Car-body and foundry lines use one large robot for several heavy tools, such as grippers and welding guns. Changing a tool by hand stops the line and puts people under a suspended load. These users need a heavy-duty robot tool changer: one half stays on the robot's wrist, each tool carries a passive half, and compressed air couples the two. A tool must go on one way round only, and must not fall if the air fails or if one lock breaks.

The maker is a precision machining shop building 300 pairs a year. It has no casting or forging tools, and assembles by hand.

| Need | Target or limit |
|---|---|
| Payload | 800 kg |
| Pull when a tool snags | 50 kN, no release |
| Bending in an emergency stop | 8,000 Nm, no release |
| Twist about the axis | 6,000 Nm |
| Air supply | 4.5 to 8 bar, normally 6; must release at 4.5 |
| Air lost | tool stays held |
| Main lock broken | a separate hold carries the payload at 2 g |
| Docking error | 1.5 mm sideways, 0.8 mm gap |
| Sideways repeatability | 0.1 mm |
| Temperature | 5 to 80 °C; halves up to 45 K apart |
| Size, coupled | 390 × 390 mm; 135 mm between flanges |
| Mass, both halves | 40 kg |
| Signals | locked, open, tool seated; 24 V DC |
| Robot flange | ISO 9409-1, circle 200, M16, recess 125 H7 |
| Tool flange | circle 250, ten M16, two 12 mm dowels, spigot 190 |
| Air and plugs | G1/4 and G1/8; M12 A-coded and M8 male |
| Service modules | maker's existing M5/M6 patterns on all four sides |

**Design reasoning**

**What the lock has to hold**

The payload weighs 800 × 9.81 = 7.85 kN, so the 50 kN snag is over six times the daily load. Bending is as hard. If the halves hinge on the long edge of a plate 300 mm wide, a central lock sits 150 mm from the hinge and sees about 8,000 / 0.15 = 53 kN. Twist goes to two pins set far apart, near opposite corners of the plate.

Air alone could clamp the halves, but 50 kN at 4.5 bar needs 111,000 mm² of piston. That is a 376 mm bore, which leaves 7 mm of wall inside 390 mm, and it lets go when the air does. I want air to move the lock and steel to carry the load. I choose a ring of balls: a cage on the robot half enters a ring in the tool half, and a cam pushes the balls outward under a 45° shoulder in the ring.

**Sixteen balls and three slopes**

The balls are 20 mm across, in a cage 140 mm outside and 115 mm inside. Eighteen holes of 20.2 mm would run into each other at the bore; sixteen leave webs of 2.3 mm there. Fewer balls lose on contact pressure. With sixteen, I estimate 3,600 MPa on the ring when clamped at 6 bar. With eight, each carries twice the force, and pressure rises with its cube root to about 4,500 MPa. Hardened steel starts to dent at about 4,200 MPa, so eight balls would mark the ring at every lock.

The balls must move 5.3 mm outward. An 8° cone alone would need 5.3 / tan 8° = 38 mm of stroke, too much for a flat body. A 45° cone alone is short, but gives about a fifth of the radial force. So the cam has both. A 45° lead-in throws the balls out, a 10° ramp draws the tool up, a cylindrical land 3 mm long passes them, and an 8° cone wedges them.

The piston bore is 120 mm, which leaves room for the cover and its screws inside the robot's 200 mm bolt circle. At 6 bar it gives 11,310 mm² × 0.6 = 6.8 kN, and the spring adds 0.85 kN. With friction of 0.1, each ball gets 7,640 / 16 / tan(8° + 5.7°) = 1,960 N outward. After friction at the hole and shoulder, the faces are clamped with about 23 kN.

The stroke is 21 mm. The balls seat 4.5 mm before the piston reaches its floor, which leaves travel for wear. If air fails, the spring keeps the cam down. A heavy tool can push it back along the 8° cone only as far as the land, where the balls have no slope to push on. The tool then sinks 0.3 mm and stays.

**A second hold beside the ball lock**

A stronger piston spring would not help if the cage or cam broke. I add two steel lugs on the tool half, at opposite corners, each caught by its own spring-driven bolt. At 2 g each takes 7.85 kN. The 12 mm bolt is held on both sides of the lug: 8,000 × 18.5 / 4 over 168 mm³ gives 220 MPa. Held on one side only, it would see about twice that. The lug's eye is 13.5 mm, so the bolt has 0.8 mm of play and stays unloaded during the 0.3 mm sink.

**Finding the tool again**

The pins are 326 mm apart, so 6,000 Nm puts 18.4 kN on each. With the halves 45 K apart, their spacing differs by 326 × 23.4e-6 × 45 = 0.34 mm. Two round bushes would jam, so one has a bore 1 mm longer toward the other. The pins stand unevenly: turned half round, they miss by 4.2 mm, and the cage's 1.5 mm of side play will not let the tool shift that far.

**Materials and making**

The tool body holds about 4.1 litres of metal: 32 kg in steel, 12 kg in aluminium. Of the two, only aluminium meets the mass limit. Both bodies are 7075-T6, milled from plate and hard anodised, with fits masked. Inside, air runs in straight drillings, thirteen of them closed by screw plugs, so there are no hoses.

Cage, cam, ring and bushes are tool steel D2, turned, hardened and ground. The cam and ring have open cones that a grinding wheel can reach, and their ball tracks stay unplated. Pins are case-hardened. Lugs, bolts and blocks are 42CrMo4. The rod gland and bolt guides are bronze. Piston and cover are turned from aluminium, which lets two magnetic sensors read the piston through 5.5 mm of cylinder wall.

Balls, seals, screws, guide band, magnet strip, sensors and connectors are bought. Sliding O-rings are squeezed 11 to 12%. Two inductive sensors watch for the lugs' steel feet.

**Putting it together**

The balls go into the cage from inside, followed by cam and gland, and twelve M8 screws hold the cage to the body. The piston drops in from the robot side and the cam is screwed to its rod. Spring and cover follow, the cover's screws drawing it down against the spring. Next come the bolts and their blocks, pins, sensors and connector plate. The locking ring enters the tool body from the tool side, so a pull presses its flange against a step and not on its screws. The cam screws are tightened last, with the halves locked, which centres the cam.

**Check against the brief**

- Payload and 0.8 mm gap: met for a tool hung near the axis. From the foot of the 10° ramp to the locked place on the 8° cone the balls close 1.08 mm, and the ramp pulls about 16 kN at 4.5 bar, against 7.85 kN. A tool hung more than 23 × 150 / 7.85 − 150 = 290 mm off the axis parts the faces at 6 bar, or 190 mm at 4.5 bar, so that case is to be tested.
- 50 kN pull: to be tested. The cage webs total 960 mm², so they see 52 MPa, but above about 35 kN the balls leave small dents in the ring.
- 8,000 Nm: to be tested. The farthest ball takes about 4.4 kN, or 73 MPa in its web, and will dent its track. The tests must show that the lock still works after that; if not, balls and cage must grow.
- 6,000 Nm twist: met. With a 12 mm lever, the pin's 24.4 mm neck sees 155 MPa, about 310 at its fillet, against a core yield near 590.
- Release at 4.5 bar: met for the piston, with 3.1 kN against a 1.5 kN spring; at a friction of 0.1 its 8° cone doesn't stick. Not shown for the bolts: each has 226 N against about 135 N, and the 91 N left must beat the breakaway friction of two seals. That is to be measured, and the spring softened if it fails.
- Supply of 8 bar: missed. The cam sees about 4,300 MPa and starts to dent, so the lock port needs a pressure limiter, which isn't in the model yet.
- Air lost: met, with the 0.3 mm sink.
- Separate hold at 2 g: missed. The safety bolts have no sensor, so a stuck bolt goes unseen, and the tool could fall if the main lock then broke. Before release each bolt needs a sensor that reports it shot, and the robot may lift only on both signals; room for the sensors and their leads has to be worked out, and the model doesn't have them yet. The strength is to be tested too, since an off-centre tool loads the two lugs unequally.
- 1.5 mm side error: met; the pin tips catch 3.7 mm.
- Repeatability: met when new and with both halves equally warm, with 0.05 mm of play after plating and pressing. Missed at 45 K apart, where the tool's centre shifts 0.17 mm from the round bush. Play leaves 0.05 mm for this shift, enough for 45 × 0.05 / 0.17 = 13 K, so I ask the buyer whether 0.1 mm may apply only up to that difference; release waits for the answer, since a no changes the pins and bushes.
- Temperature: the slot's 0.5 mm each way covers the 0.34 mm. The lock's centre also shifts 0.17 mm, so the balls share unevenly; their loads are to be worked out and tested, since eight alone would mark the ring. The sensors must be ordered for 80 °C; many stop at 70 °C.
- Size: met, 349 × 335 mm over the connectors and plugs, 120 mm between flanges.
- Mass: met, 35 kg.
- Signals: met for locked and tool seated. Open is missed: it reads only the piston, so a bolt stuck in its lug goes unseen. The bolt sensors must report drawn back too. Each lug's foot reaches 9 mm further on its sensor's side, since an even foot would cover only about 60% of the sensor. About three quarters of the sensor faces the foot 0.5 mm away, and the rest a lug screw's sunk head 1 mm away; a 2 mm sensor is sure to reach 0.81 × 2 = 1.6 mm. The screw's socket and the gap round its head leave about a tenth of the sensor without near steel, which the threefold reach over the foot makes up for. The sensor can switch with the faces still 1.21 × 2 − 0.5 = 1.9 mm apart, so the robot takes a tool as seated only once the locked signal is there too.
- Flanges, ports, plugs and module patterns: met as given. The robot side has fourteen M16 holes.
- 300 a year without casting or forging tools: met; every made piece is machined or coiled.

I accept three more trade-offs. The faces part at about 23 kN × 0.15 m = 3,450 Nm, less at low air pressure; beyond that the balls carry the load directly, so the static limits are not working loads. The piston spring reaches about 850 MPa and lasts only if shot peened, spares included. Changing a piston sensor means unsoldering three cores.

design.py (build123d, millimetres) builds the pieces and their assembly, and ends with product, the parts list, where each made piece names the folder of its shop programs. Its other words: bodies: what moves as one, the first standing still; joins: how the copies of a body hold; joints: a tree, each at 0 in the pose drawn; after: joints that move first; holds_by: the pair that keeps a setting, or hand, or load; flexible: thin and springy; stops: copies that meet at the end of a range; followers: pushed along until they touch; springs: their two ends; order: each copy with the way it comes from, and how far; show: about six seconds of the product at work; stands: false if it is held, hung or bolted down; mounted: what a wall, door or bench holds; hosted: borne by the machine named in part_of; part_of: the larger machine; in_place: wound, tied or threaded where it sits; yearly: how many are made in a year; spec: the ratings, loads, sizes and flows of such a product; turn: leaves its place by turning; aside: pushed off its place meanwhile; harnesses: wires and cables with their ends, holds and runs, cut to length; tolerances: datums, sizes and fits that matter, by piece. Part 1 of 2:

FILE: design.py
"""Heavy-duty robot tool changer, 800 kg: a pneumatic ball lock backed by two spring-set safety bolts."""
from math import atan2, cos, degrees, radians, sin, sqrt, tan

from build123d import *


# Threads: pitch, tap drill. Cap screws: head, key, clearance hole, counterbore
G18, G14 = 9.73, 13.16  # ISO 228 G1/8 and G1/4
THREAD = {4: (0.7, 3.3), 5: (0.8, 4.2), 6: (1, 5), 8: (1.25, 6.8), 10: (1.5, 8.5), G18: (0.907, 8.8), G14: (1.337, 11.8)}
HEAD = {4: 7, 5: 8.5, 6: 10, 8: 13, 10: 16}
KEY = {4: 3, 5: 4, 6: 5, 8: 6, 10: 8}
CLEAR = {4: 4.5, 5: 5.5, 6: 6.6, 8: 8.6, 10: 11}
SINK = {5: 10, 6: 11, 8: 13.6, 10: 17.5}
SUNK = 0.5  # heads lie this far under their face
RUN_OUT = 3  # pitches drilled beyond a thread
FIT, PLAY, PRESS = 0.04, 0.1, 0.05  # locating, running and press fit, on the shaft
EDGE, ROOT = 0.5, 1  # broken edges; inside corners of hardened pieces

# Both plates; heights count from the coupling face
SIZE, WIDTH, THICK, CORNER = 335, 300, 60, 1.5
END, SIDE = SIZE / 2, WIDTH / 2
LEDGE_FROM, LEDGE_TO, LEDGE_CORNER = 19, 30, 9
LEDGE_ROW, LEDGE_GROUPS, LEDGE_PITCH, LEDGE_STEP, LEDGE_M, LEDGE_DOWEL = 158.5, 8, 40, 10, 6, 5
MODULE_Y, MODULE_DEEP = 95, 9  # module pattern on each end
MODULE_HOLES = {5: [(-47.5, 8), (47.5, 8), (47.5, 53), (0, 44.5), (0, 33.5), (-47.5, 53)],
                6: [(-38, 8), (38, 8), (0, 25), (0, 53)]}
FLANGE_HOLE, FLANGE_SINK, FLANGE_SINK_DEEP, FLANGE_DOWEL = 17.5, 26, 18, 12  # M16 cap screws, dowels H7
ROBOT_CIRCLE, ROBOT_ANGLES = 200, [*range(30, 151, 20), *range(210, 331, 20)]  # circle of ISO 9409-1-200, with more holes than it has
TOOL_CIRCLE, TOOL_ANGLES = 250, [*range(30, 151, 30), *range(210, 331, 30)]  # circle of ISO 9409-1-250, drilled for M16
DOWEL_ANGLES = (0, 180)  # ISO 9409-1: midway between two of the six screws
ROBOT_DOWEL_DEEP, SPIGOT_D, SPIGOT_H, SPIGOT_UNDER = 12, 125, 4, 0.03  # spigot g6, for the 125 H7 recess of ISO 9409-1-200
TOOL_RECESS = 190  # H7, centres the tool
ENDS = (0, 180)  # the safety lock is repeated, turned about the axis

# Alignment pins and bushes; they stand unevenly, so that a tool couples one way round only
PINS = [(-135, 95), (132, -92)]
PIN_D, PIN_LAND, PIN_L, PIN_TIP, PIN_ROUND = 30, 16, 51, 25.5, 4
PIN_SHANK, PIN_SHANK_L, PIN_NECK, PIN_NECK_L, PIN_SEAT, PIN_M, PIN_TAP = 25, 36, 24.4, 3, 37, 8, 18
BUSH_D, BUSH_SUNK, BUSH_LEAD = 42, 0.5, 1.5
BUSH_L, BUSH_PRESS, PIN_ROOM = 19, 0.08, 31  # u6: still 0.03 tight at 80 C
BUSH_BORE, PIN_PLAY = PIN_D + 0.03, 0.07  # 0.05 of play once plated and pressed in
BUSH_SLOT = 1
PIN_LINE = degrees(atan2(PINS[1][1] - PINS[0][1], PINS[1][0] - PINS[0][0]))

# Ball cage
CAGE_D, CAGE_BORE, CAGE_L, CAGE_LAND, CAGE_NOSE, CAGE_ROUND, NOSE_ROUND = 140, 115, 52.5, 35, 128, 2, 4
CAGE_FLANGE, CAGE_CIRCLE, CAGE_ANGLES, CAGE_M = 170, 154, range(15, 360, 30), 8
CAGE_TOP, CAGE_TAP = 14, 17
GLAND_D, GLAND_RIM, GLAND_HUB, GLAND_H = 137, 4, 114, 12  # the cylinder's floor, shut in between cage and body
BALL_D, BALL_DROP, BALL_MOUTH, BALL_HOLE, BALL_LIP = 20, 22, 19.6, 20.2, 68.6
BALL_ANGLES = [7.5 + 22.5 * i for i in range(16)]

# Cam: nose, 45 degree lead-in, lifting ramp, safety land and locking cone; heights count from its face
CAM_DROP, CAM_NOSE, CAM_CIRCLE, CAM_ANGLES, CAM_M = 44, 96, 60, range(0, 360, 60), 5
CAM_LAND, LAND_FROM, LAND_TO, CAM_H, CAM_SOCKET, CAM_FLOOR, CAM_TAP, LOCK_ANGLE = 110.5, 13, 16, 24, 75.2, 15, 12, 8
RAMP_FROM, RAMP_ANGLE = 9.5, 10  # draws 800 kg across a gap of 1 at 4.5 bar
STROKE, SPARE = 21, 4.5  # the balls meet the ring SPARE before the gland stops the piston; play and give take 1.5 of it
LOCK_SLOPE = tan(radians(LOCK_ANGLE))
RAMP_R = CAM_LAND / 2 - (LAND_FROM - RAMP_FROM) * tan(radians(RAMP_ANGLE))
LEAD_FROM = RAMP_FROM - RAMP_R + CAM_NOSE / 2
CAM_TOP_R = CAM_LAND / 2 + (CAM_H - LAND_TO) * LOCK_SLOPE
CAM_RAMPS = [(CAM_NOSE / 2, LEAD_FROM), (RAMP_R, RAMP_FROM), (CAM_LAND / 2, LAND_FROM), (CAM_LAND / 2, LAND_TO), (CAM_TOP_R, CAM_H)]
BALL_OUT = CAM_LAND / 2 + (CAM_DROP - BALL_DROP - LAND_TO) * LOCK_SLOPE + BALL_D / 2 / cos(radians(LOCK_ANGLE))
BALL_IN = RAMP_R + CAM_DROP - BALL_DROP - STROKE - RAMP_FROM + BALL_D / sqrt(2)
BALL_LOCKED = BALL_OUT - SPARE * LOCK_SLOPE

# Locking ring; its 45 degree entry rolls the balls in, its 45 degree shoulder touches the locked balls
RING_MOUTH, RING_SUNK, RING_ENTRY, RING_THROAT, RING_BORE, RING_H = 170, 9, 150, 143, 160, 40
RING_SEAT, RING_FLANGE, RING_FLANGE_T, RING_SKIRT = 25, 189.5, 15, 169
RING_CIRCLE, RING_ANGLES, RING_M, RING_TAP = 180, range(0, 360, 45), 5, 12
RING_FRONT, RING_BACK = RING_SUNK - RING_SEAT, RING_SUNK - RING_SEAT - RING_FLANGE_T
ENTRY_H = (RING_ENTRY - RING_THROAT) / 2
THROAT_H = RING_THROAT / 2 - BALL_LOCKED + BALL_DROP - BALL_D / sqrt(2) - RING_SUNK
SHOULDER_H = THROAT_H + (RING_BORE - RING_THROAT) / 2
RING_TRACK = [(RING_ENTRY / 2, 0), (RING_THROAT / 2, -ENTRY_H), (RING_THROAT / 2, -THROAT_H), (RING_BORE / 2, -SHOULDER_H)]

# Piston, cover and spring
BORE, BORE_LEAD, LEAD_ANGLE, ROD, PISTON_H, PAD_D, PAD_H, CROWN_H, PISTON_SEAL_Z = 120, 1.5, 30, 75, 19.5, 84, 0.5, 17, 12.5
RIM_D, BAND_Z, BAND_GROOVE, MAGNET_GROOVE = 119.4, 5.3, (117, 5.6), (109, 3)  # only the guide band touches the bore; the magnet lies under it
COVER_D, COVER_PLAY, COVER_SUNK, COVER_RECESS, COVER_RECESS_DEEP = 175, 0.06, 0.2, 137, 1.5  # lock air comes in through the recess
COVER_CIRCLE, COVER_ANGLES, COVER_M, COVER_TAP = 158, range(30, 360, 60), 6, 24  # the screws hold for 22, the spring is slack after 17.5
BUTTON_D, BUTTON_H, BUTTON_KEY = 10.5, 3.3, 4  # ISO 7380 M6
SPRING_SEAT, PISTON_POCKET, COVER_POCKET = 46, 57, 5
SPRING = {"wire": 6, "outer": 44, "active_coils": 6, "free_length": 99,
          "fitted_length": PISTON_POCKET + STROKE + COVER_POCKET - COVER_RECESS_DEEP}  # 700 N with no tool, 850 N locked, 1540 N open
LEAD_SLOPE = tan(radians(LEAD_ANGLE))
FLOOR_Z = CAGE_TOP - PLAY  # the cage seats on the body, not on the gland
ROD_L = FLOOR_Z + CAM_DROP - CAM_FLOOR
COVER_Z = FLOOR_Z + PISTON_H + STROKE - COVER_RECESS_DEEP
COVER_T, COVER_H = THICK - COVER_SUNK - COVER_Z, THICK + SPIGOT_H - COVER_Z

# O-rings (bore, cord) and their grooves (floor diameter, width); those that slide are squeezed 12% and greased
PISTON_RING, PISTON_GROOVE = (114, 3.5), (113.8, 4.8)
ROD_RING, ROD_GROOVE = (74.5, 3), (80.2, 4)
BOLT_RING, BOLT_GROOVE = (23.5, 2.5), (23.6, 3.4)
STEM_RING, STEM_GROOVE = (12, 2), (15.5, 2.8)
GUIDE_RING, GUIDE_GROOVE = (25, 2), (25.8, 2.8)
# O-rings in a face, and their grooves (inner and outer diameter, depth)
FACE_RING, FACE_GROOVE = (128, 2.5), (127, 134, 1.9)
COVER_RING, COVER_GROOVE = (140, 2.5), (139, 146, 1.9)
PANEL_RING, PANEL_GROOVE = (41, 1.5), (40.6, 45, 1.15)
CONNECTOR_RING, CONNECTOR_GROOVE = (12, 1), (12, 14.7, 0.8)

# Safety lugs; places count from the tongue's middle
LUG_X, LUG_Y, BOLT_Z = -153.5, -104, 30
TONGUE_T, TONGUE_W, TONGUE_H, TONGUE_ROUND, TONGUE_EDGE, TONGUE_ROOT, TONGUE_HOLE = 10, 24, 45, 5, 1, 2, 13.5
FOOT_L, FOOT_W, FOOT_Y, FOOT_H, FOOT_ROUND, FOOT_GAP = 43, 79, 4.5, 20, 10, 0.2  # off the tongue's middle, to cover the whole tool sensor
FOOT_SUNK, SENSOR_SUNK = 0.2, 0.3  # only the bodies' faces meet
FOOT_FRONT, FOOT_SEAT, EYE_Z = -END - LUG_X, FOOT_H + FOOT_SUNK, BOLT_Z + FOOT_SUNK
LUG_SCREWS, LUG_M, LUG_DOWELS, DOWEL_D = [(-2.5, -23), (17, 0), (-2.5, 23)], 10, [(17, -22), (17, 22)], 8
LUG_TAP, DOWEL_L, DOWEL_DEEP, DOWEL_OVER = 19, 32, 14, 0.015  # ISO 8735, m6
DOWEL_SEAT, DOWEL_HOLE = 7.98, 8.05  # pressed into the body, sliding in the lug
SLOT_T, SLOT_W, SLOT_ROUND = 16, 30, 3.5

# Safety bolts; depths count from the plate's end
BLOCK_W, BLOCK_H, BLOCK_ROUND, BLOCK_PITCH, BLOCK_M, BLOCK_HOLE, BLOCK_RELIEF = 44, 30, 5, (34, 20), 4, 12.1, 4.5
RECESS_W, RECESS_Z = BLOCK_W + 1, BOLT_Z - (BLOCK_H + 1) / 2  # clear of the block, which its pilot centres
BLOCK_L, BLOCK_TAP, WINDOW_T, WINDOW_W, WINDOW_ROUND = 26, 10, 13, 27, 4.5
GUIDE_D, GUIDE_L, BOLT_BORE, BOLT_D, BOLT_STROKE, SEAL_LEAD = 20, 9, 28, 12, 20, 0.5  # 225 N draw the bolt at 4.5 bar
PILOT_D, PILOT_SEAT = 29, 40  # the seat runs on past the opening port, so the bolt's seal passes it unsqueezed
STEM_L, STEM_LEAD, COLLAR_D, COLLAR_L, BOLT_PISTON_L = 34, 1, 18, 4, 9
BOLT_SPRING_SEAT, BOLT_POCKET, BODY_POCKET = 19, 5, 43
BOLT_SPRING = {"wire": 2, "outer": 18, "active_coils": 16, "free_length": 102,
               "fitted_length": BOLT_POCKET + BODY_POCKET}  # 85 N shot, 135 N drawn back
BOLT_L = BOLT_PISTON_L + COLLAR_L + STEM_L
BOLT_FLOOR = BLOCK_L + GUIDE_L + COLLAR_L + BOLT_PISTON_L + BOLT_STROKE
BOLT_STEPS = [(PILOT_D, BLOCK_L, PILOT_SEAT), (BOLT_BORE, PILOT_SEAT, BOLT_FLOOR)]  # bore, from, to

# Air. Ports on the near end work the bolts, those on the far end the piston
SAFETY_Y, SAFETY_OPEN_Z, SAFETY_LOCK_Z, SAFETY_DEEP = -137.5, 15, 45, 9
MAIN_Y, LOW_Z, HIGH_Z, MAIN_DEEP = 10, 19.5, 42, 14  # unlock and lock
NOTCH_X, NOTCH_D, NOTCH_Z, RISER_X = 55, 12, 22, 65  # a notch leads under the piston, a riser over it: its seal passes no hole
PLUG_M, PLUG_L, PLUG_TAP, OVERRUN = 5, 5, 7, 3
AIR_D = THREAD[PLUG_M][1]
OPEN_X, OPEN_FAR_X, OPEN_Z, LOCK_X, LOCK_FAR_X, LOCK_Z = 130, 111, 10.5, 94, 120.5, 44
OPEN_GALLERY_Z, BRIDGE_Z = 13, 53
GALLERIES = [((-END, SAFETY_Y, OPEN_GALLERY_Z), "+X", END + OPEN_FAR_X),  # mouth, way, length to the last crossing
             ((-END, SAFETY_Y, SAFETY_LOCK_Z), "+X", END + LOCK_FAR_X),
             ((END, MAIN_Y, LOW_Z), "-X", END - BORE / 2),
             ((END, MAIN_Y, HIGH_Z), "-X", END - RISER_X - OVERRUN),  # ends in the riser
             ((RISER_X, MAIN_Y, COVER_Z), "-Z", COVER_Z - HIGH_Z)]
PLUGGED = [((-OPEN_X, -SIDE, OPEN_Z), "+Y", SIDE + LUG_Y),  # near bolt, opening
           ((-OPEN_X, LUG_Y, 0), "+Z", BOLT_Z - BOLT_BORE / 2),
           ((-LOCK_X, -SIDE, LOCK_Z), "+Y", SIDE + LUG_Y),  # near bolt, locking
           ((-LOCK_X, LUG_Y, 0), "+Z", LOCK_Z),
           ((OPEN_FAR_X, -SIDE, OPEN_Z), "+Y", SIDE - SAFETY_Y),  # far bolt, opening
           ((END, -SAFETY_Y, OPEN_GALLERY_Z), "-X", END - OPEN_FAR_X),
           ((OPEN_X, SIDE, OPEN_Z), "-Y", SIDE + LUG_Y),
           ((OPEN_X, -LUG_Y, 0), "+Z", BOLT_Z - BOLT_BORE / 2),
           ((LOCK_FAR_X, -SIDE, LOCK_Z), "+Y", SIDE),  # far bolt, locking
           ((LOCK_FAR_X, 0, 0), "+Z", BRIDGE_Z),
           ((LOCK_FAR_X, SIDE, BRIDGE_Z), "-Y", SIDE),
           ((END - BLOCK_L, -LUG_Y, BRIDGE_Z), "-X", END - BLOCK_L - LOCK_X),
           ((LOCK_X, -LUG_Y, 0), "+Z", BRIDGE_Z)]
WAYS = {"+X": (1, 0, 0), "-X": (-1, 0, 0), "+Y": (0, 1, 0), "-Y": (0, -1, 0), "+Z": (0, 0, 1), "-Z": (0, 0, -1)}

# Connector plate and sensors
PANEL_W, PANEL_H, PANEL_ROUND, PANEL_Z, PANEL_GAP, PANEL_PITCH, PANEL_M = 65, 48, 4, 30, 0.3, (53, 36), 4
PANEL_T, PANEL_TAP, WELL_D, WELL_DEEP = 4, 10, 38, 51
CONNECTOR_M, CONNECTOR_YS, CONNECTOR_L, CONNECTOR_HEX, CONNECTOR_HEX_H = 12, (-10, 10), 13, 16, 3.5  # IEC 61076-2-101, M12x1
CONNECTOR_TAIL, INSERT_D, CUP_D, CUP_DEEP, CONTACT_CIRCLE, CONTACT_D, SOLDER_L = 7, 10.6, 8.2, 9, 5, 1, 3
CONNECTOR_HOLE, PANEL_NUT_D, PANEL_NUT_PITCH, PANEL_NUT_AF, PANEL_NUT_T = 12.2, CONNECTOR_M, 1, 14, 2
PROBE_M, PROBE_PITCH, PROBE_L, PROBE_THREAD, PROBE_NOSE, PROBE_HEX, PROBE_HEX_H, PROBE_TAP, PROBE_GAP = 8, 1, 50, 12, 6.5, 10, 6, 14, 1
# The piston sensors read the magnet through the cylinder's wall. Their windows are taught on the finished changer:
# locked from 1 to 6 of lift, so not with the piston on the gland; open from 20.4, and the balls clear the ring from 19.8
PROBE_ZS = (23, 40)
SENSOR_Y, SENSOR_L, SENSOR_W, SENSOR_H, SENSOR_ROUND, SENSOR_GAP = -71, 22.5, 19.5, 11, 3, 0.25
SENSOR_SCREW, SENSOR_M, SENSOR_TAP, SENSOR_PLUG, SENSOR_NOOK, SENSOR_PLUG_L = 16, 4, 11, 8, (7, 14), 7.5
SENSOR_SEAT, SENSOR_COLLAR = SENSOR_H + SENSOR_SUNK, SENSOR_PLUG_L / 3
SENSOR_CUP_D, SENSOR_CUP_DEEP = 5.5, 7  # IEC 61076-2-104, M8x1: takes the socket of the robot's cordset
CSK_D = 8.96  # ISO 10642 M4

# Wiring. Each piston sensor's lead lies in a loop in the well, long enough to solder and tie with the plate held 55 off
CONTACT_ANGLES = {"1": 45, "2": 135, "3": 225, "4": 315}  # M12 coding A, seen on the pins, with the key at 90
CORES = [("+24V", "1", "brown", 0.12), ("0V", "3", "blue", 0.12), ("signal", "4", "black", 0.1)]  # IEC 60947-5-2: net, pin, colour, amps
CABLE_D, CORE_MM2, LOOP_L, CORE_L = 3, 0.14, 85, 18
SLEEVE_D, SLEEVE_HALF = 3.6, 6  # shrink sleeve over the jacket's end, with the tie on its middle
LOOP = [(30, 11, 32), (60, 15, 25), (90, 17, 21), (135, 17, 18), (180, 17, 18)]  # turn from the sensor, radius, depth
# Tie saddles on the plate's back stand clear of the socket for the nuts; their slope steers the loops away from the plate's seal
SADDLE_Y, SADDLE_T, SADDLE_W, SADDLE_H, SADDLE_ROUND, SADDLE_SLOPE, SADDLE_TURNS = 11, 3, 8, 14, 1, 20, (0, 180)
TIE_HOLE, TIE_HOLE_H, TIE_SEAT = 4, 8.5, 4  # for a tie 2.5 wide; the sloping seat counts from the hole's axis

LIFT, TIP, TIP_AXIS, TIP_AT = 225, 38.5, (-1, 1, 0), (0, 0, 173)
TOOL = Pos(0, 0, THICK)
MASTER = Pos(TIP_AT) * Location((0, 0, 0), TIP_AXIS, TIP) * Pos(0, 0, THICK + LIFT - TIP_AT[2])

UP, DOWN = (Align.CENTER, Align.CENTER, Align.MIN), (Align.CENTER, Align.CENTER, Align.MAX)


def circle(d, angles, z=0):
    """Points of a bolt circle."""
    return [(d / 2 * cos(radians(a)), d / 2 * sin(radians(a)), z) for a in angles]


def corners(w, h):
    return [(-w / 2, -h / 2), (w / 2, -h / 2), (w / 2, h / 2), (-w / 2, h / 2)]


def mouth(at, way):
    """The place of a hole that runs along way; its z points out of the work."""
    return Plane(at, x_dir=(0, 1, 0) if "X" in way else (1, 0, 0), z_dir=-Vector(WAYS[way])).location


def mouths(points, way, turns=(0,)):
    return Locations(*[Rot(0, 0, a) * mouth(p, way) for a in turns for p in points])


def bore(d, depth):
    Cylinder(d / 2, depth, align=DOWN, mode=Mode.SUBTRACT)


def lead_in(d, width):
    Cone(d / 2, d / 2 + width, width / LEAD_SLOPE, align=DOWN, mode=Mode.SUBTRACT)


def tap(m, depth):
    pitch, core = THREAD[m]
    bore(m, depth)
    bore(core, depth + RUN_OUT * pitch)


def sink(m, depth):
    """Clearance hole and counterbore for a cap screw."""
    bore(CLEAR[m], depth)
    bore(SINK[m], m + SUNK)


def pocket(places, w, h, radius, depth):
    for place in places.local_locations:
        extrude(place * rounded(w, h, radius), -depth, mode=Mode.SUBTRACT)


def face_groove(place, inner, outer, depth):
    with BuildSketch(mode=Mode.PRIVATE) as ring:
        Circle(outer / 2)
        Circle(inner / 2, mode=Mode.SUBTRACT)
    extrude(place * ring.sketch, -depth, mode=Mode.SUBTRACT)


def rounded(w, h, radius):
    with BuildSketch(mode=Mode.PRIVATE) as outline:
        RectangleRounded(w, h, radius)
    return outline.sketch


def section(*points):
    """Half section of a turned piece: (r, z), or (r, z, radius) at a rounded corner."""
    with BuildSketch(Plane.XZ, mode=Mode.PRIVATE) as half:
        with BuildLine():
            Polyline([p[:2] for p in points], close=True)
        make_face()
        for r, z, radius in (p for p in points if len(p) == 3):
            fillet(half.vertices().sort_by_distance((r, z, 0))[0], radius)
    return half.sketch


def band(d1, d2, z, width):
    """Half section of a ring or groove, with its middle at z."""
    return section((d1 / 2, z - width / 2), (d2 / 2, z - width / 2), (d2 / 2, z + width / 2), (d1 / 2, z + width / 2))


def rims(piece, *places):
    """The circular edges at (diameter, z)."""
    return [e for e in piece.edges().filter_by(GeomType.CIRCLE) for d, z in places
            if abs(2 * e.radius - d) < 0.01 and abs(e.arc_center.Z - z) < 0.01]


def plate(side):
    """What both bodies share. The coupling face is z = 0; side is 1 for the master, -1 for the tool half."""
    with BuildPart() as body:
        with BuildSketch() as core:
            Rectangle(SIZE, WIDTH)
            chamfer(core.vertices(), CORNER)
        extrude(amount=side * THICK)
        chamfer(body.edges().filter_by(Plane.XY), EDGE)
        with BuildSketch(Plane.XY.offset(side * LEDGE_FROM)) as ledges:
            Rectangle(SIZE, SIZE)
            chamfer(ledges.vertices(), LEDGE_CORNER)
            with GridLocations(LEDGE_PITCH, 2 * LEDGE_ROW, LEDGE_GROUPS, 2):
                Circle(LEDGE_DOWEL / 2, mode=Mode.SUBTRACT)
                with GridLocations(2 * LEDGE_STEP, 0, 2, 1):
                    Circle(LEDGE_M / 2, mode=Mode.SUBTRACT)
        extrude(amount=side * (LEDGE_TO - LEDGE_FROM))
        for m, holes in MODULE_HOLES.items():
            with mouths([(-END, MODULE_Y + y, side * z) for y, z in holes], "+X", ENDS):
                tap(m, MODULE_DEEP)
    return body.part


def make_master_body():
    with BuildPart() as body:
        add(plate(1))
        # cylinder, with the seats of cage and cover
        Hole(BORE / 2)
        for d, face, seat, way, groove in ((CAGE_FLANGE, 0, CAGE_TOP, "+Z", FACE_GROOVE), (COVER_D, THICK, COVER_Z, "-Z", COVER_GROOVE)):
            with mouths([(0, 0, face)], way):
                bore(d, abs(seat - face))
            with mouths([(0, 0, seat)], way):
                lead_in(BORE, BORE_LEAD)
            face_groove(mouth((0, 0, seat), way), *groove)
        with mouths([(NOTCH_X, MAIN_Y, 0)], "+Z"):
            bore(NOTCH_D, NOTCH_Z)
        with mouths(circle(CAGE_CIRCLE, CAGE_ANGLES, CAGE_TOP), "+Z"):
            tap(CAGE_M, CAGE_TAP)
        with mouths(circle(COVER_CIRCLE, COVER_ANGLES, COVER_Z), "-Z"):
            tap(COVER_M, COVER_TAP)
        # robot flange
        with mouths(circle(ROBOT_CIRCLE, ROBOT_ANGLES), "+Z"):
            CounterBoreHole(FLANGE_HOLE / 2, FLANGE_SINK / 2, FLANGE_SINK_DEEP)
        with mouths(circle(ROBOT_CIRCLE, DOWEL_ANGLES, THICK), "-Z"):
            bore(FLANGE_DOWEL, ROBOT_DOWEL_DEEP)
        # pin seats
        with mouths([(x, y, 0) for x, y in PINS], "+Z"):
            bore(PIN_SHANK, PIN_SEAT)
        chamfer(rims(body, (PIN_SHANK, 0)), ROOT)
        chamfer(rims(body, (CAGE_FLANGE, 0), (COVER_D, THICK)), EDGE)
        with mouths([(x, y, THICK) for x, y in PINS], "-Z"):
            sink(PIN_M, THICK)
        # safety locks: lug slot, recess for the block, stepped cylinder
        pocket(mouths([(LUG_X, LUG_Y, 0)], "+Z", ENDS), SLOT_T, SLOT_W, SLOT_ROUND, BOLT_Z)
        pocket(mouths([(-END, LUG_Y, THICK)], "+X", ENDS), RECESS_W, 2 * (THICK - RECESS_Z), BLOCK_ROUND, BLOCK_L)
        for d, start, floor in BOLT_STEPS:
            with mouths([(start - END, LUG_Y, BOLT_Z)], "+X", ENDS):
                bore(d, floor - start)
                lead_in(d, SEAL_LEAD)
        with mouths([(BOLT_FLOOR - END, LUG_Y, BOLT_Z)], "+X", ENDS):
            bore(BOLT_SPRING_SEAT, BODY_POCKET)
        with mouths([(BLOCK_L - END, LUG_Y + y, BOLT_Z + z) for y, z in corners(*BLOCK_PITCH)], "+X", ENDS):
            tap(BLOCK_M, BLOCK_TAP)
        # tool presence sensors
        pocket(mouths([(-END, SENSOR_Y, 0)], "+Z", ENDS), 2 * (SENSOR_L + SENSOR_GAP), SENSOR_W + 2 * SENSOR_GAP,
               SENSOR_ROUND + SENSOR_GAP, SENSOR_SEAT)
        with mouths([(SENSOR_SCREW - END, SENSOR_Y, SENSOR_SEAT)], "+Z", ENDS):
            tap(SENSOR_M, SENSOR_TAP)
        # connector well and piston sensors
        panel = mouths([(-END, 0, PANEL_Z)], "+X")
        pocket(panel, PANEL_W + 2 * PANEL_GAP, PANEL_H + 2 * PANEL_GAP, PANEL_ROUND + PANEL_GAP, PANEL_T)
        with panel:
            bore(WELL_D, WELL_DEEP)
        chamfer(ShapeList(rims(body, (WELL_D, PANEL_Z))).sort_by(Axis.X)[0], EDGE)  # the leads slide in over this edge
        face_groove(mouth((PANEL_T - END, 0, PANEL_Z), "+X"), *PANEL_GROOVE)
        with mouths([(PANEL_T - END, y, PANEL_Z + z) for y, z in corners(*PANEL_PITCH)], "+X"):
            tap(PANEL_M, PANEL_TAP)
        with mouths([(WELL_DEEP - END, 0, z) for z in PROBE_ZS], "+X"):
            bore(PROBE_M, PROBE_TAP)
            bore(PROBE_M - PROBE_PITCH, PROBE_L + PROBE_GAP)
        # ports and air drillings
        with mouths([(-END, SAFETY_Y, SAFETY_OPEN_Z), (-END, SAFETY_Y, SAFETY_LOCK_Z)], "+X"):
            tap(G18, SAFETY_DEEP)
        with mouths([(END, MAIN_Y, LOW_Z), (END, MAIN_Y, HIGH_Z)], "-X"):
            tap(G14, MAIN_DEEP)
        for at, way, length in GALLERIES + PLUGGED:
            with mouths([at], way):
                bore(AIR_D, length + OVERRUN)
        with Locations(*[mouth(at, way) for at, way, _ in PLUGGED]):
            bore(PLUG_M, PLUG_TAP)
    return body.part


def make_tool_body():
    with BuildPart() as body:
        add(plate(-1))
        # the ring goes in from the tool side and pulls against the step
        Hole(RING_MOUTH / 2)
        with mouths([(0, 0, -THICK)], "+Z"):
            bore(TOOL_RECESS, THICK - RING_SEAT)
        chamfer(rims(body, (RING_MOUTH, 0), (RING_MOUTH, -RING_SEAT), (TOOL_RECESS, -THICK)), EDGE)
        with mouths(circle(RING_CIRCLE, RING_ANGLES, -RING_SEAT), "+Z"):
            tap(RING_M, RING_TAP)
        # tool flange
        with Locations(*circle(TOOL_CIRCLE, TOOL_ANGLES)):
            CounterBoreHole(FLANGE_HOLE / 2, FLANGE_SINK / 2, FLANGE_SINK_DEEP)
        with Locations(*circle(TOOL_CIRCLE, DOWEL_ANGLES)):
            Hole(FLANGE_DOWEL / 2)
        # bush seats
        with Locations(*PINS):
            CounterBoreHole(PIN_ROOM / 2, BUSH_D / 2, BUSH_SUNK + BUSH_L)
        chamfer(rims(body, (BUSH_D, 0)), EDGE)
        # lug seats
        pocket(mouths([(-END, LUG_Y + FOOT_Y, 0)], "-Z", ENDS), 2 * (FOOT_L + FOOT_GAP), FOOT_W + 2 * FOOT_GAP, FOOT_ROUND + FOOT_GAP, FOOT_SEAT)
        with mouths([(LUG_X + x, LUG_Y + y, -FOOT_SEAT) for x, y in LUG_SCREWS], "-Z", ENDS):
            tap(LUG_M, LUG_TAP)
        with mouths([(LUG_X + x, LUG_Y + y, -FOOT_SEAT) for x, y in LUG_DOWELS], "-Z", ENDS):
            bore(DOWEL_SEAT, DOWEL_DEEP)
    return body.part


def make_ball_cage():
    flange = CAGE_FLANGE - FIT
    with BuildPart() as cage:
        revolve(section((CAGE_BORE / 2, -CAGE_L), (CAGE_NOSE / 2, -CAGE_L, NOSE_ROUND), (CAGE_D / 2, -CAGE_LAND),
                        (CAGE_D / 2, 0, CAGE_ROUND), (flange / 2, 0), (flange / 2, CAGE_TOP), (GLAND_D / 2, CAGE_TOP),
                        (GLAND_D / 2, FLOOR_Z - GLAND_RIM, EDGE), (CAGE_BORE / 2, FLOOR_Z - GLAND_RIM)))
        chamfer(rims(cage, (flange, CAGE_TOP), (CAGE_BORE, -CAGE_L)), EDGE)
        with Locations(*circle(CAGE_CIRCLE, CAGE_ANGLES, CAGE_M + SUNK)):
            bore(SINK[CAGE_M], CAGE_L)
            Hole(CLEAR[CAGE_M] / 2)
        # each ball hole narrows to a lip that keeps its ball in
        with mouths([(BALL_LIP, 0, -BALL_DROP)], "-X", BALL_ANGLES):
            bore(BALL_HOLE, BALL_D * 0.75)
        with mouths([(CAGE_FLANGE / 2, 0, -BALL_DROP)], "-X", BALL_ANGLES):
            bore(BALL_MOUTH, BALL_D)
    return cage.part


def make_rod_gland():
    rim = GLAND_D - FIT
    with BuildPart() as gland:
        Cylinder(GLAND_HUB / 2, GLAND_H, align=DOWN)
        Cylinder(rim / 2, GLAND_RIM, align=DOWN)
        Hole(ROD / 2)
        chamfer(rims(gland, (rim, -GLAND_RIM), (ROD, 0), (ROD, -GLAND_H)), EDGE)
        revolve(band(ROD, ROD_GROOVE[0], -GLAND_H / 2, ROD_GROOVE[1]), mode=Mode.SUBTRACT)
    return gland.part


def make_cam():
    with BuildPart() as cam:
        revolve(section((0, 0), (CAM_NOSE / 2, 0), *CAM_RAMPS, (0, CAM_H)))
        with Locations((0, 0, CAM_H)):
            bore(CAM_SOCKET, CAM_H - CAM_FLOOR)
        fillet(rims(cam, (CAM_SOCKET, CAM_FLOOR)), ROOT)
        chamfer(rims(cam, (CAM_NOSE, 0), (CAM_SOCKET, CAM_H)), EDGE)
        with mouths(circle(CAM_CIRCLE, CAM_ANGLES), "+Z"):
            sink(CAM_M, CAM_FLOOR)
    return cam.part


def make_piston():
    rod = ROD - PLAY
    with BuildPart() as piston:
        Cylinder(rod / 2, ROD_L, align=DOWN)
        Cylinder(PAD_D / 2, PISTON_H, align=UP)  # stop pads: air gets in round them at both ends of the stroke
        with Locations((0, 0, PAD_H)):
            Cylinder(RIM_D / 2, CROWN_H - PAD_H, align=UP)
        chamfer(rims(piston, (RIM_D, PAD_H), (RIM_D, CROWN_H)), EDGE)
        chamfer(rims(piston, (rod, -ROD_L)), BORE_LEAD)
        for (floor, width), z in ((PISTON_GROOVE, PISTON_SEAL_Z), (BAND_GROOVE, BAND_Z), (MAGNET_GROOVE, BAND_Z)):
            revolve(band(floor, BORE, z, width), mode=Mode.SUBTRACT)
        with Locations((0, 0, PISTON_H)):
            bore(SPRING_SEAT, PISTON_POCKET)
        with mouths(circle(CAM_CIRCLE, CAM_ANGLES, -ROD_L), "+Z"):
            tap(CAM_M, CAM_TAP)
    return piston.part


def make_cover():
    rim, spigot = COVER_D - COVER_PLAY, SPIGOT_D - SPIGOT_UNDER
    with BuildPart() as cover:
        Cylinder(rim / 2, COVER_T, align=UP)
        Cylinder(spigot / 2, COVER_H, align=UP)
        chamfer(rims(cover, (rim, 0), (rim, COVER_T), (spigot, COVER_H)), EDGE)
        with mouths([(0, 0, 0)], "+Z"):
            bore(COVER_RECESS, COVER_RECESS_DEEP)
            bore(SPRING_SEAT, COVER_POCKET)
        with Locations(*circle(COVER_CIRCLE, COVER_ANGLES, COVER_T)):
            bore(CLEAR[COVER_M], COVER_T)
            bore(SINK[COVER_M], BUTTON_H + SUNK)
    return cover.part


def make_locking_ring():
    pilot, flange, skirt = (RING_MOUTH - FIT) / 2, RING_FLANGE / 2, RING_SKIRT / 2
    with BuildPart() as ring:
        revolve(section(*RING_TRACK, (RING_BORE / 2, -RING_H), (skirt, -RING_H), (skirt, RING_BACK, ROOT), (flange, RING_BACK),
                        (flange, RING_FRONT), (pilot, RING_FRONT, EDGE), (pilot, 0)))
        chamfer(rims(ring, (2 * pilot, 0), (RING_FLANGE, RING_BACK), (RING_SKIRT, -RING_H), (RING_BORE, -RING_H)), EDGE)
        with Locations(*circle(RING_CIRCLE, RING_ANGLES)):
            Hole(CLEAR[RING_M] / 2)
    return ring.part


def make_alignment_pin():
    land, shank = PIN_D - PIN_PLAY, PIN_SHANK - FIT / 2
    with BuildPart() as pin:
        revolve(section((0, -PIN_L), (PIN_TIP / 2, -PIN_L, PIN_ROUND), (land / 2, -PIN_LAND), (land / 2, 0),
                        (PIN_NECK / 2, 0, ROOT), (PIN_NECK / 2, PIN_NECK_L - ROOT), (shank / 2, PIN_NECK_L),  # run-out for the grinding wheel
                        (shank / 2, PIN_SHANK_L), (0, PIN_SHANK_L)))
        chamfer(rims(pin, (shank, PIN_SHANK_L)), EDGE)
        with Locations((0, 0, PIN_SHANK_L)):
            tap(PIN_M, PIN_TAP)
    return pin.part


def make_alignment_bush():
    outside = BUSH_D + BUSH_PRESS
    with BuildPart() as bush:
        Cylinder(outside / 2, BUSH_L, align=DOWN)
        Hole(BUSH_BORE / 2)
        chamfer(rims(bush, (BUSH_BORE, 0)), BUSH_LEAD)
        chamfer(rims(bush, (outside, 0), (outside, -BUSH_L)), EDGE)
    return bush.part


def make_slotted_bush():
    with BuildPart() as bush:
        add(make_alignment_bush())
        with BuildSketch():
            SlotCenterToCenter(BUSH_SLOT, BUSH_BORE)
        extrude(amount=-BUSH_L, mode=Mode.SUBTRACT)
    return bush.part


def make_safety_lug():
    with BuildPart() as lug:
        with BuildSketch(Plane.YZ) as tongue:
            Rectangle(TONGUE_W, TONGUE_H, align=(Align.CENTER, Align.MIN))
            fillet(tongue.vertices().group_by(Axis.Y)[-1], TONGUE_ROUND)
        extrude(amount=TONGUE_T / 2, both=True)
        chamfer([e for e in lug.edges().filter_by(Plane.YZ) if e.center().Z > 1], TONGUE_EDGE)
        with BuildSketch() as foot:
            with Locations((FOOT_FRONT + FOOT_L / 2, FOOT_Y)):
                Rectangle(FOOT_L, FOOT_W)
            fillet(foot.vertices().group_by(Axis.X)[-1], FOOT_ROUND)
        extrude(amount=-FOOT_H)
        fillet(lug.faces().filter_by(Plane.XY).sort_by(Axis.Z)[1].inner_wires()[0].edges(), TONGUE_ROOT)
        with mouths([(0, 0, EYE_Z)], "+X"):
            Hole(TONGUE_HOLE / 2)
        chamfer(rims(lug, (TONGUE_HOLE, EYE_Z)), EDGE)
        with Locations(*LUG_SCREWS):
            sink(LUG_M, FOOT_H)
        with Locations(*LUG_DOWELS):
            Hole(DOWEL_HOLE / 2)
    return lug.part


def make_bolt_block():
    """Carries the bolt on both sides of the lug; its pilot closes the bolt's cylinder and holds the guide bush."""
    pilot, length = PILOT_D - FIT, BLOCK_L + GUIDE_L
    with BuildPart() as block:
        extrude(rounded(BLOCK_W, BLOCK_H, BLOCK_ROUND), -BLOCK_L)
        Cylinder(pilot / 2, length, align=DOWN)
        chamfer(rims(block, (pilot, -length)), EDGE)
        revolve(band(GUIDE_GROOVE[0], PILOT_D, GUIDE_L / 2 - length, GUIDE_GROOVE[1]), mode=Mode.SUBTRACT)
        with mouths([(0, 0, -length)], "+Z"):
            CounterBoreHole(BLOCK_HOLE / 2, GUIDE_D / 2, GUIDE_L)
        with Locations(*corners(*BLOCK_PITCH)):
            Hole(CLEAR[BLOCK_M] / 2)
        relief = 2 * (BLOCK_ROUND + BLOCK_RELIEF)
        pocket(Locations(*corners(BLOCK_W, BLOCK_H)), relief, relief, BLOCK_RELIEF, BLOCK_M + SUNK)
        pocket(mouths([(0, BLOCK_H / 2, FOOT_FRONT)], "-Y"), WINDOW_W, WINDOW_T, WINDOW_ROUND, BLOCK_H)
    return block.part


def make_safety_bolt():
    rim, stem = BOLT_BORE - 2 * PLAY, BOLT_D - FIT
    with BuildPart() as bolt:
        Cylinder(rim / 2, BOLT_PISTON_L, align=UP)
        Cylinder(COLLAR_D / 2, BOLT_PISTON_L + COLLAR_L, align=UP)
        Cylinder(stem / 2, BOLT_L, align=UP)
        chamfer(rims(bolt, (stem, BOLT_L)), STEM_LEAD)
        chamfer(rims(bolt, (rim, 0), (rim, BOLT_PISTON_L)), EDGE)
        revolve(band(BOLT_GROOVE[0], BOLT_BORE, BOLT_PISTON_L / 2, BOLT_GROOVE[1]), mode=Mode.SUBTRACT)
        with mouths([(0, 0, 0)], "+Z"):
            bore(BOLT_SPRING_SEAT, BOLT_POCKET)
    return bolt.part


def make_guide_bush():
    with BuildPart() as guide:
        Cylinder((GUIDE_D + PRESS) / 2, GUIDE_L, align=UP)
        Hole(BLOCK_HOLE / 2)
        chamfer(guide.edges().filter_by(GeomType.CIRCLE), EDGE)
        revolve(band(BOLT_D, STEM_GROOVE[0], GUIDE_L / 2, STEM_GROOVE[1]), mode=Mode.SUBTRACT)
    return guide.part


def tie_hole(turn):
    """The middle of a saddle's hole on the connector plate; x runs down the slope, toward the connector, and y points to the lead."""
    return Rot(0, 0, turn) * mouth((-SADDLE_Y, 0, -PANEL_T - TIE_HOLE_H), "+X") * Rot(0, 0, -SADDLE_SLOPE)


def make_connector_plate():
    with BuildPart() as panel:
        extrude(rounded(PANEL_W, PANEL_H, PANEL_ROUND), -PANEL_T)
        with Locations(*corners(*PANEL_PITCH)):
            Hole(CLEAR[PANEL_M] / 2)
        with Locations(*[(0, y) for y in CONNECTOR_YS]):
            Hole(CONNECTOR_HOLE / 2)
            bore(*CONNECTOR_GROOVE[1:])
        with BuildSketch(Plane.XY.offset(-PANEL_T)):
            with Locations(*circle(2 * SADDLE_Y, SADDLE_TURNS)):
                RectangleRounded(SADDLE_T, SADDLE_W, SADDLE_ROUND)
        extrude(amount=-SADDLE_H)
        with Locations(*map(tie_hole, SADDLE_TURNS)):
            Hole(TIE_HOLE / 2)
            with Locations((0, TIE_SEAT + SADDLE_H / 2)):
                Box(2 * SADDLE_W, SADDLE_H, 2 * SADDLE_T, mode=Mode.SUBTRACT)
    return panel.part


def coil(wire, outer, fitted_length, **_):
    with BuildPart() as spring:
        Cylinder(outer / 2, fitted_length, align=UP)
        Hole(outer / 2 - wire)
    return spring.part


def make_piston_spring():
    return coil(**SPRING)


def make_bolt_spring():
    return coil(**BOLT_SPRING)


# Bought parts
def hexagon(across, z=0):
    with BuildSketch(Plane.XY.offset(z), mode=Mode.PRIVATE) as outline:
        RegularPolygon(across / 2, 6, major_radius=False)
    return outline.sketch


def make_cap_screw(m, length):
    with BuildPart() as screw:
        Cylinder(HEAD[m] / 2, m, align=UP)
        Cylinder(m / 2, length, align=DOWN)
        chamfer(rims(screw, (HEAD[m], m), (m, -length)), m / 10)
        extrude(hexagon(KEY[m], m), -0.55 * m, mode=Mode.SUBTRACT)
    return screw.part


def make_cover_screw(length):
    with BuildPart() as screw:
        with BuildSketch(Plane.XZ):
            with BuildLine():
                crown, rim = (0.6 * BUTTON_KEY, BUTTON_H), (BUTTON_D / 2, EDGE)
                Polyline(crown, (0, BUTTON_H), (0, 0), (BUTTON_D / 2, 0), rim)
                RadiusArc(crown, rim, COVER_M)
            make_face()
        revolve()
        Cylinder(COVER_M / 2, length, align=DOWN)
        extrude(hexagon(BUTTON_KEY, BUTTON_H), -2, mode=Mode.SUBTRACT)
    return screw.part


def make_sensor_screw(length):
    with BuildPart() as screw:
        Cone(SENSOR_M / 2, CSK_D / 2, (CSK_D - SENSOR_M) / 2, align=DOWN)
        Cylinder(SENSOR_M / 2, length, align=DOWN)
        extrude(hexagon(2.5), -1.8, mode=Mode.SUBTRACT)
    return screw.part


def make_plug():
    with BuildPart() as plug:
        Cylinder(PLUG_M / 2, PLUG_L, align=DOWN)
        extrude(hexagon(2.5), -2, mode=Mode.SUBTRACT)
    return plug.part


def make_strip(inside, width, outside):
    """Sold by the metre, and wound once round a groove."""
    with BuildPart() as strip:
        revolve(band(inside, outside, 0, width - PLAY))
    return strip.part


def make_dowel():
    with BuildPart() as dowel:
        Cylinder((DOWEL_D + DOWEL_OVER) / 2, DOWEL_L, align=DOWN)
        chamfer(dowel.edges().filter_by(GeomType.CIRCLE), EDGE)
        bore(THREAD[5][1], DOWEL_D)  # thread for the puller
    return dowel.part


def make_ball():
    with BuildPart() as ball:
        Sphere(BALL_D / 2)
    return ball.part


def make_o_ring(inside, cord):
    with BuildPart() as ring:
        Torus((inside + cord) / 2, cord / 2)
    return ring.part


def make_connector_shell():
    with BuildPart() as shell:
        extrude(hexagon(CONNECTOR_HEX), CONNECTOR_HEX_H)
        fillet(shell.edges().filter_by(Axis.Z), 2)
        Cylinder(CONNECTOR_M / 2, CONNECTOR_L, align=UP)
        Cylinder(CONNECTOR_M / 2, CONNECTOR_TAIL, align=DOWN)
        Hole(INSERT_D / 2)
    return shell.part


def make_connector_insert():
    with BuildPart() as insert:
        with Locations((0, 0, CONNECTOR_L)):
            Cylinder(INSERT_D / 2, CONNECTOR_L + CONNECTOR_TAIL, align=DOWN)
            bore(CUP_D, CUP_DEEP)
        with Locations((0, CUP_D / 2, CONNECTOR_L)):
            Cylinder(0.7, CUP_DEEP, align=DOWN)  # key of coding A
        with Locations(*circle(CONTACT_CIRCLE, CONTACT_ANGLES.values(), -CONNECTOR_TAIL - SOLDER_L)):
            Cylinder(CONTACT_D / 2, CONNECTOR_L + CONNECTOR_TAIL, align=UP)
    return insert.part


def make_connector_nut():
    r, c = PANEL_NUT_D / 2, 0.2 * PANEL_NUT_PITCH  # thread drawn at its major diameter, with a small lead-in
    rise = 0.052 * PANEL_NUT_AF  # the corners are turned off at 30 degrees on the outer face
    with BuildPart() as nut:
        with BuildSketch(Plane.XZ):
            with BuildLine():
                Polyline((r + c, 0), (0.58 * PANEL_NUT_AF, 0), (0.58 * PANEL_NUT_AF, PANEL_NUT_T - rise), (0.49 * PANEL_NUT_AF, PANEL_NUT_T), (r + c, PANEL_NUT_T), (r, PANEL_NUT_T - c), (r, c), close=True)
            make_face()
        revolve(axis=Axis.Z)
        with BuildSketch():
            RegularPolygon(PANEL_NUT_AF / 2, 6, major_radius=False)
        extrude(amount=PANEL_NUT_T, mode=Mode.INTERSECT)
    return nut.part


def make_piston_sensor():
    with BuildPart() as sensor:
        extrude(hexagon(PROBE_HEX), PROBE_HEX_H)
        Cylinder(PROBE_M / 2, PROBE_THREAD, align=DOWN)
        Cylinder(PROBE_NOSE / 2, PROBE_L, align=DOWN)
    return sensor.part


def make_tool_sensor():
    with BuildPart() as sensor:
        with BuildSketch() as outline:
            Rectangle(SENSOR_L, SENSOR_W, align=(Align.MIN, Align.CENTER))
            fillet(outline.vertices().group_by(Axis.X)[-1], SENSOR_ROUND)
            Rectangle(*SENSOR_NOOK, align=(Align.MIN, Align.CENTER), mode=Mode.SUBTRACT)
        extrude(amount=SENSOR_H)
        with mouths([(SENSOR_SCREW, 0, 0)], "+Z"):
            CounterSinkHole(CLEAR[SENSOR_M] / 2, CSK_D / 2, counter_sink_angle=90)
        with mouths([(SENSOR_NOOK[0], 0, SENSOR_H / 2)], "+X"):
            bore(SENSOR_PLUG, SENSOR_PLUG_L / 3)
    return sensor.part


def make_tool_sensor_plug():
    with BuildPart() as plug:
        Cylinder(SENSOR_PLUG / 2, SENSOR_PLUG_L / 3, align=DOWN)
        Cylinder(SENSOR_H / 2 - EDGE, SENSOR_COLLAR, align=UP)
        with Locations((0, 0, SENSOR_PLUG_L)):
            Cylinder(SENSOR_PLUG / 2, SENSOR_PLUG_L, align=DOWN)
            bore(SENSOR_CUP_D, SENSOR_CUP_DEEP)
        with PolarLocations(1.7, 3):
            Cylinder(CONTACT_D / 2, SENSOR_PLUG_L - 1, align=UP)
    return plug.part


def on(half, points, way="-Z", turns=(0,)):
    """Places on one half of the changer, for pieces that go in along way."""
    return [half * Rot(0, 0, a) * mouth(p, way) for a in turns for p in points]


def on_bolt_axis(depth):
    return on(MASTER, [(depth - END, LUG_Y, BOLT_Z)], "+X", ENDS)


def copies(piece, places):
    return [place * piece for place in places]

if __name__ == "__main__":
    lugs = on(TOOL, [(LUG_X, LUG_Y, -FOOT_SUNK)], "-Z", ENDS)
    connectors = on(MASTER, [(-END, 0, PANEL_Z + y) for y in CONNECTOR_YS], "+X")
    assembly = Compound(children=[
        TOOL * make_tool_body(),  # Tool body-1
        TOOL * Pos(0, 0, -RING_SUNK) * make_locking_ring(),  # Locking ring-1
        *copies(make_cap_screw(RING_M, 25), on(TOOL, circle(RING_CIRCLE, RING_ANGLES, RING_BACK - RING_SUNK), "+Z")),  # Ring screw
        TOOL * Pos(*PINS[0], -BUSH_SUNK) * make_alignment_bush(),  # Alignment bush-1
        TOOL * Pos(*PINS[1], -BUSH_SUNK) * Rot(0, 0, PIN_LINE) * make_slotted_bush(),  # Slotted bush-1
        *copies(make_safety_lug(), lugs),  # Safety lug
        *copies(make_dowel(), [lug * Pos(x, y) for lug in lugs for x, y in LUG_DOWELS]),  # Lug dowel
        *copies(make_cap_screw(LUG_M, 25), [lug * Pos(x, y, -LUG_M - SUNK) for lug in lugs for x, y in LUG_SCREWS]),  # Lug screw
        MASTER * make_master_body(),  # Master body-1
        *copies(make_plug(), [MASTER * mouth(at, way) * Pos(0, 0, -SUNK) for at, way, _ in PLUGGED]),  # Sealing screw
        MASTER * make_ball_cage(),  # Ball cage-1
        *copies(make_cap_screw(CAGE_M, 20), on(MASTER, circle(CAGE_CIRCLE, CAGE_ANGLES, CAGE_M + SUNK), "+Z")),  # Cage screw
        *copies(make_ball(), on(MASTER, [(BALL_OUT, 0, -BALL_DROP)], "-Z", BALL_ANGLES)),  # Ball
        MASTER * Pos(0, 0, -CAM_DROP) * make_cam(),  # Cam-1
        *copies(make_cap_screw(CAM_M, 20), on(MASTER, circle(CAM_CIRCLE, CAM_ANGLES, CAM_M + SUNK - CAM_DROP), "+Z")),  # Cam screw
        MASTER * Pos(0, 0, FLOOR_Z) * make_piston(),  # Piston-1
        MASTER * Pos(0, 0, FLOOR_Z + PISTON_SEAL_Z) * make_o_ring(*PISTON_RING),  # Piston seal-1
        MASTER * Pos(0, 0, FLOOR_Z + BAND_Z) * make_strip(*MAGNET_GROOVE, BAND_GROOVE[0] - 2 * PLAY),  # Piston magnet-1
        MASTER * Pos(0, 0, FLOOR_Z + BAND_Z) * make_strip(*BAND_GROOVE, BORE - FIT),  # Guide band-1
        MASTER * Pos(0, 0, FLOOR_Z) * make_rod_gland(),  # Rod gland-1
        MASTER * Pos(0, 0, FLOOR_Z - GLAND_H / 2) * make_o_ring(*ROD_RING),  # Rod seal-1
        MASTER * Pos(0, 0, CAGE_TOP + FACE_GROOVE[2] / 2) * make_o_ring(*FACE_RING),  # Face seal-1
        MASTER * Pos(0, 0, COVER_Z - COVER_GROOVE[2] / 2) * make_o_ring(*COVER_RING),  # Cover seal-1
        MASTER * Pos(0, 0, FLOOR_Z + PISTON_H - PISTON_POCKET) * make_piston_spring(),  # Piston spring-1
        MASTER * Pos(0, 0, COVER_Z) * make_cover(),  # Cover-1
        *copies(make_cover_screw(25), on(MASTER, circle(COVER_CIRCLE, COVER_ANGLES, COVER_Z + COVER_T - BUTTON_H - SUNK))),  # Cover screw
        *copies(make_alignment_pin(), on(MASTER, [(x, y, 0) for x, y in PINS])),  # Alignment pin
        *copies(make_cap_screw(PIN_M, 30), on(MASTER, [(x, y, THICK - PIN_M - SUNK) for x, y in PINS])),  # Pin screw
        *copies(make_bolt_spring(), on_bolt_axis(BOLT_FLOOR + BODY_POCKET)),  # Bolt spring
        *copies(make_safety_bolt(), on_bolt_axis(BOLT_FLOOR)),  # Safety bolt
        *copies(make_o_ring(*BOLT_RING), on_bolt_axis(BOLT_FLOOR - BOLT_PISTON_L / 2)),  # Bolt seal
        *copies(make_guide_bush(), on_bolt_axis(BLOCK_L + GUIDE_L)),  # Guide bush
        *copies(make_o_ring(*GUIDE_RING), on_bolt_axis(BLOCK_L + GUIDE_L / 2)),  # Guide seal
        *copies(make_o_ring(*STEM_RING), on_bolt_axis(BLOCK_L + GUIDE_L / 2)),  # Stem seal
        *copies(make_bolt_block(), on_bolt_axis(0)),  # Bolt block
        *copies(make_cap_screw(BLOCK_M, 30), [b * Pos(x, y) for b in on_bolt_axis(BLOCK_M + SUNK) for x, y in corners(*BLOCK_PITCH)]),  # Block screw
        *copies(make_piston_sensor(), on(MASTER, [(WELL_DEEP - END, 0, z) for z in PROBE_ZS], "+X")),  # Piston sensor
        MASTER * mouth((PANEL_T + PANEL_GROOVE[2] / 2 - END, 0, PANEL_Z), "+X") * make_o_ring(*PANEL_RING),  # Plate seal-1
        MASTER * mouth((-END, 0, PANEL_Z), "+X") * make_connector_plate(),  # Connector plate-1
        *copies(make_cap_screw(PANEL_M, 12), on(MASTER, [(-END, y, PANEL_Z + z) for y, z in corners(*PANEL_PITCH)], "+X")),  # Plate screw
        *copies(make_o_ring(*CONNECTOR_RING), [c * Pos(0, 0, -CONNECTOR_GROOVE[2] / 2) for c in connectors]),  # Connector seal
        *copies(make_connector_shell(), connectors),  # Connector shell
        *copies(make_connector_insert(), connectors),  # Connector insert
        *copies(make_connector_nut(), [c * Pos(0, 0, -PANEL_T) * Rot(180, 0, 0) for c in connectors]),  # Connector nut
        *copies(make_tool_sensor(), on(MASTER, [(-END, SENSOR_Y, SENSOR_SUNK)], "-Z", ENDS)),  # Tool sensor
        *copies(make_tool_sensor_plug(), on(MASTER, [(SENSOR_NOOK[0] - END, SENSOR_Y, SENSOR_SEAT - SENSOR_H / 2)], "+X", ENDS)),  # Tool sensor plug
        *copies(make_sensor_screw(20), on(MASTER, [(SENSOR_SCREW - END, SENSOR_Y, SENSOR_SUNK)], "+Z", ENDS)),  # Sensor screw
    ])


def spot(x, y, z, turn=0):
    """A point of the master, in the product's frame."""
    return list((MASTER * Rot(0, 0, turn) * Pos(x, y, z)).position)


def along(x, y, z, turn=0):
    return list(Vector(spot(x, y, z, turn)) - MASTER.position)


def each(name, count, first=1):
    return [f"{name}-{i}" for i in range(first, first + count)]


def put(names, way, travel):
    return {"put": names, "from": way, "travel": travel}


def made(name, material, finish, **more):
    return {name: {"folder": name.lower().replace(" ", "_"), "material": material, "finish": finish, **more}}


def seal(ring):
    return {"bought": "ORING {}x{}".format(*ring), "material": "rubber NBR", "finish": "black rubber"}


def male(d, pitch, start, end):
    return {"male": True, "d": d, "pitch": pitch, "from": [0, 0, start], "to": [0, 0, end]}


def safety_lock_steps(n, turn):
    out, inward = along(-1, 0, 0, turn), along(1, 0, 0, turn)
    return [put([f"Bolt spring-{n}"], out, 120),
            {"group": f"bolt {n}", "steps": [{"put": [f"Safety bolt-{n}"]}, put([f"Bolt seal-{n}"], inward, 15)]},
            put([f"@bolt {n}"], out, 80),
            {"group": f"block {n}", "steps": [{"put": [f"Bolt block-{n}"]}, put([f"Guide bush-{n}"], inward, 15),
                                              put([f"Guide seal-{n}", f"Stem seal-{n}"], inward, 15)]},
            put([f"@block {n}"], out, 50), put(each("Block screw", 4, 4 * n - 3), out, 45)]


def passing(place):
    """A lead passes this place along its x."""
    return {"at": list(place.position), "along": list(place.x_axis.direction)}
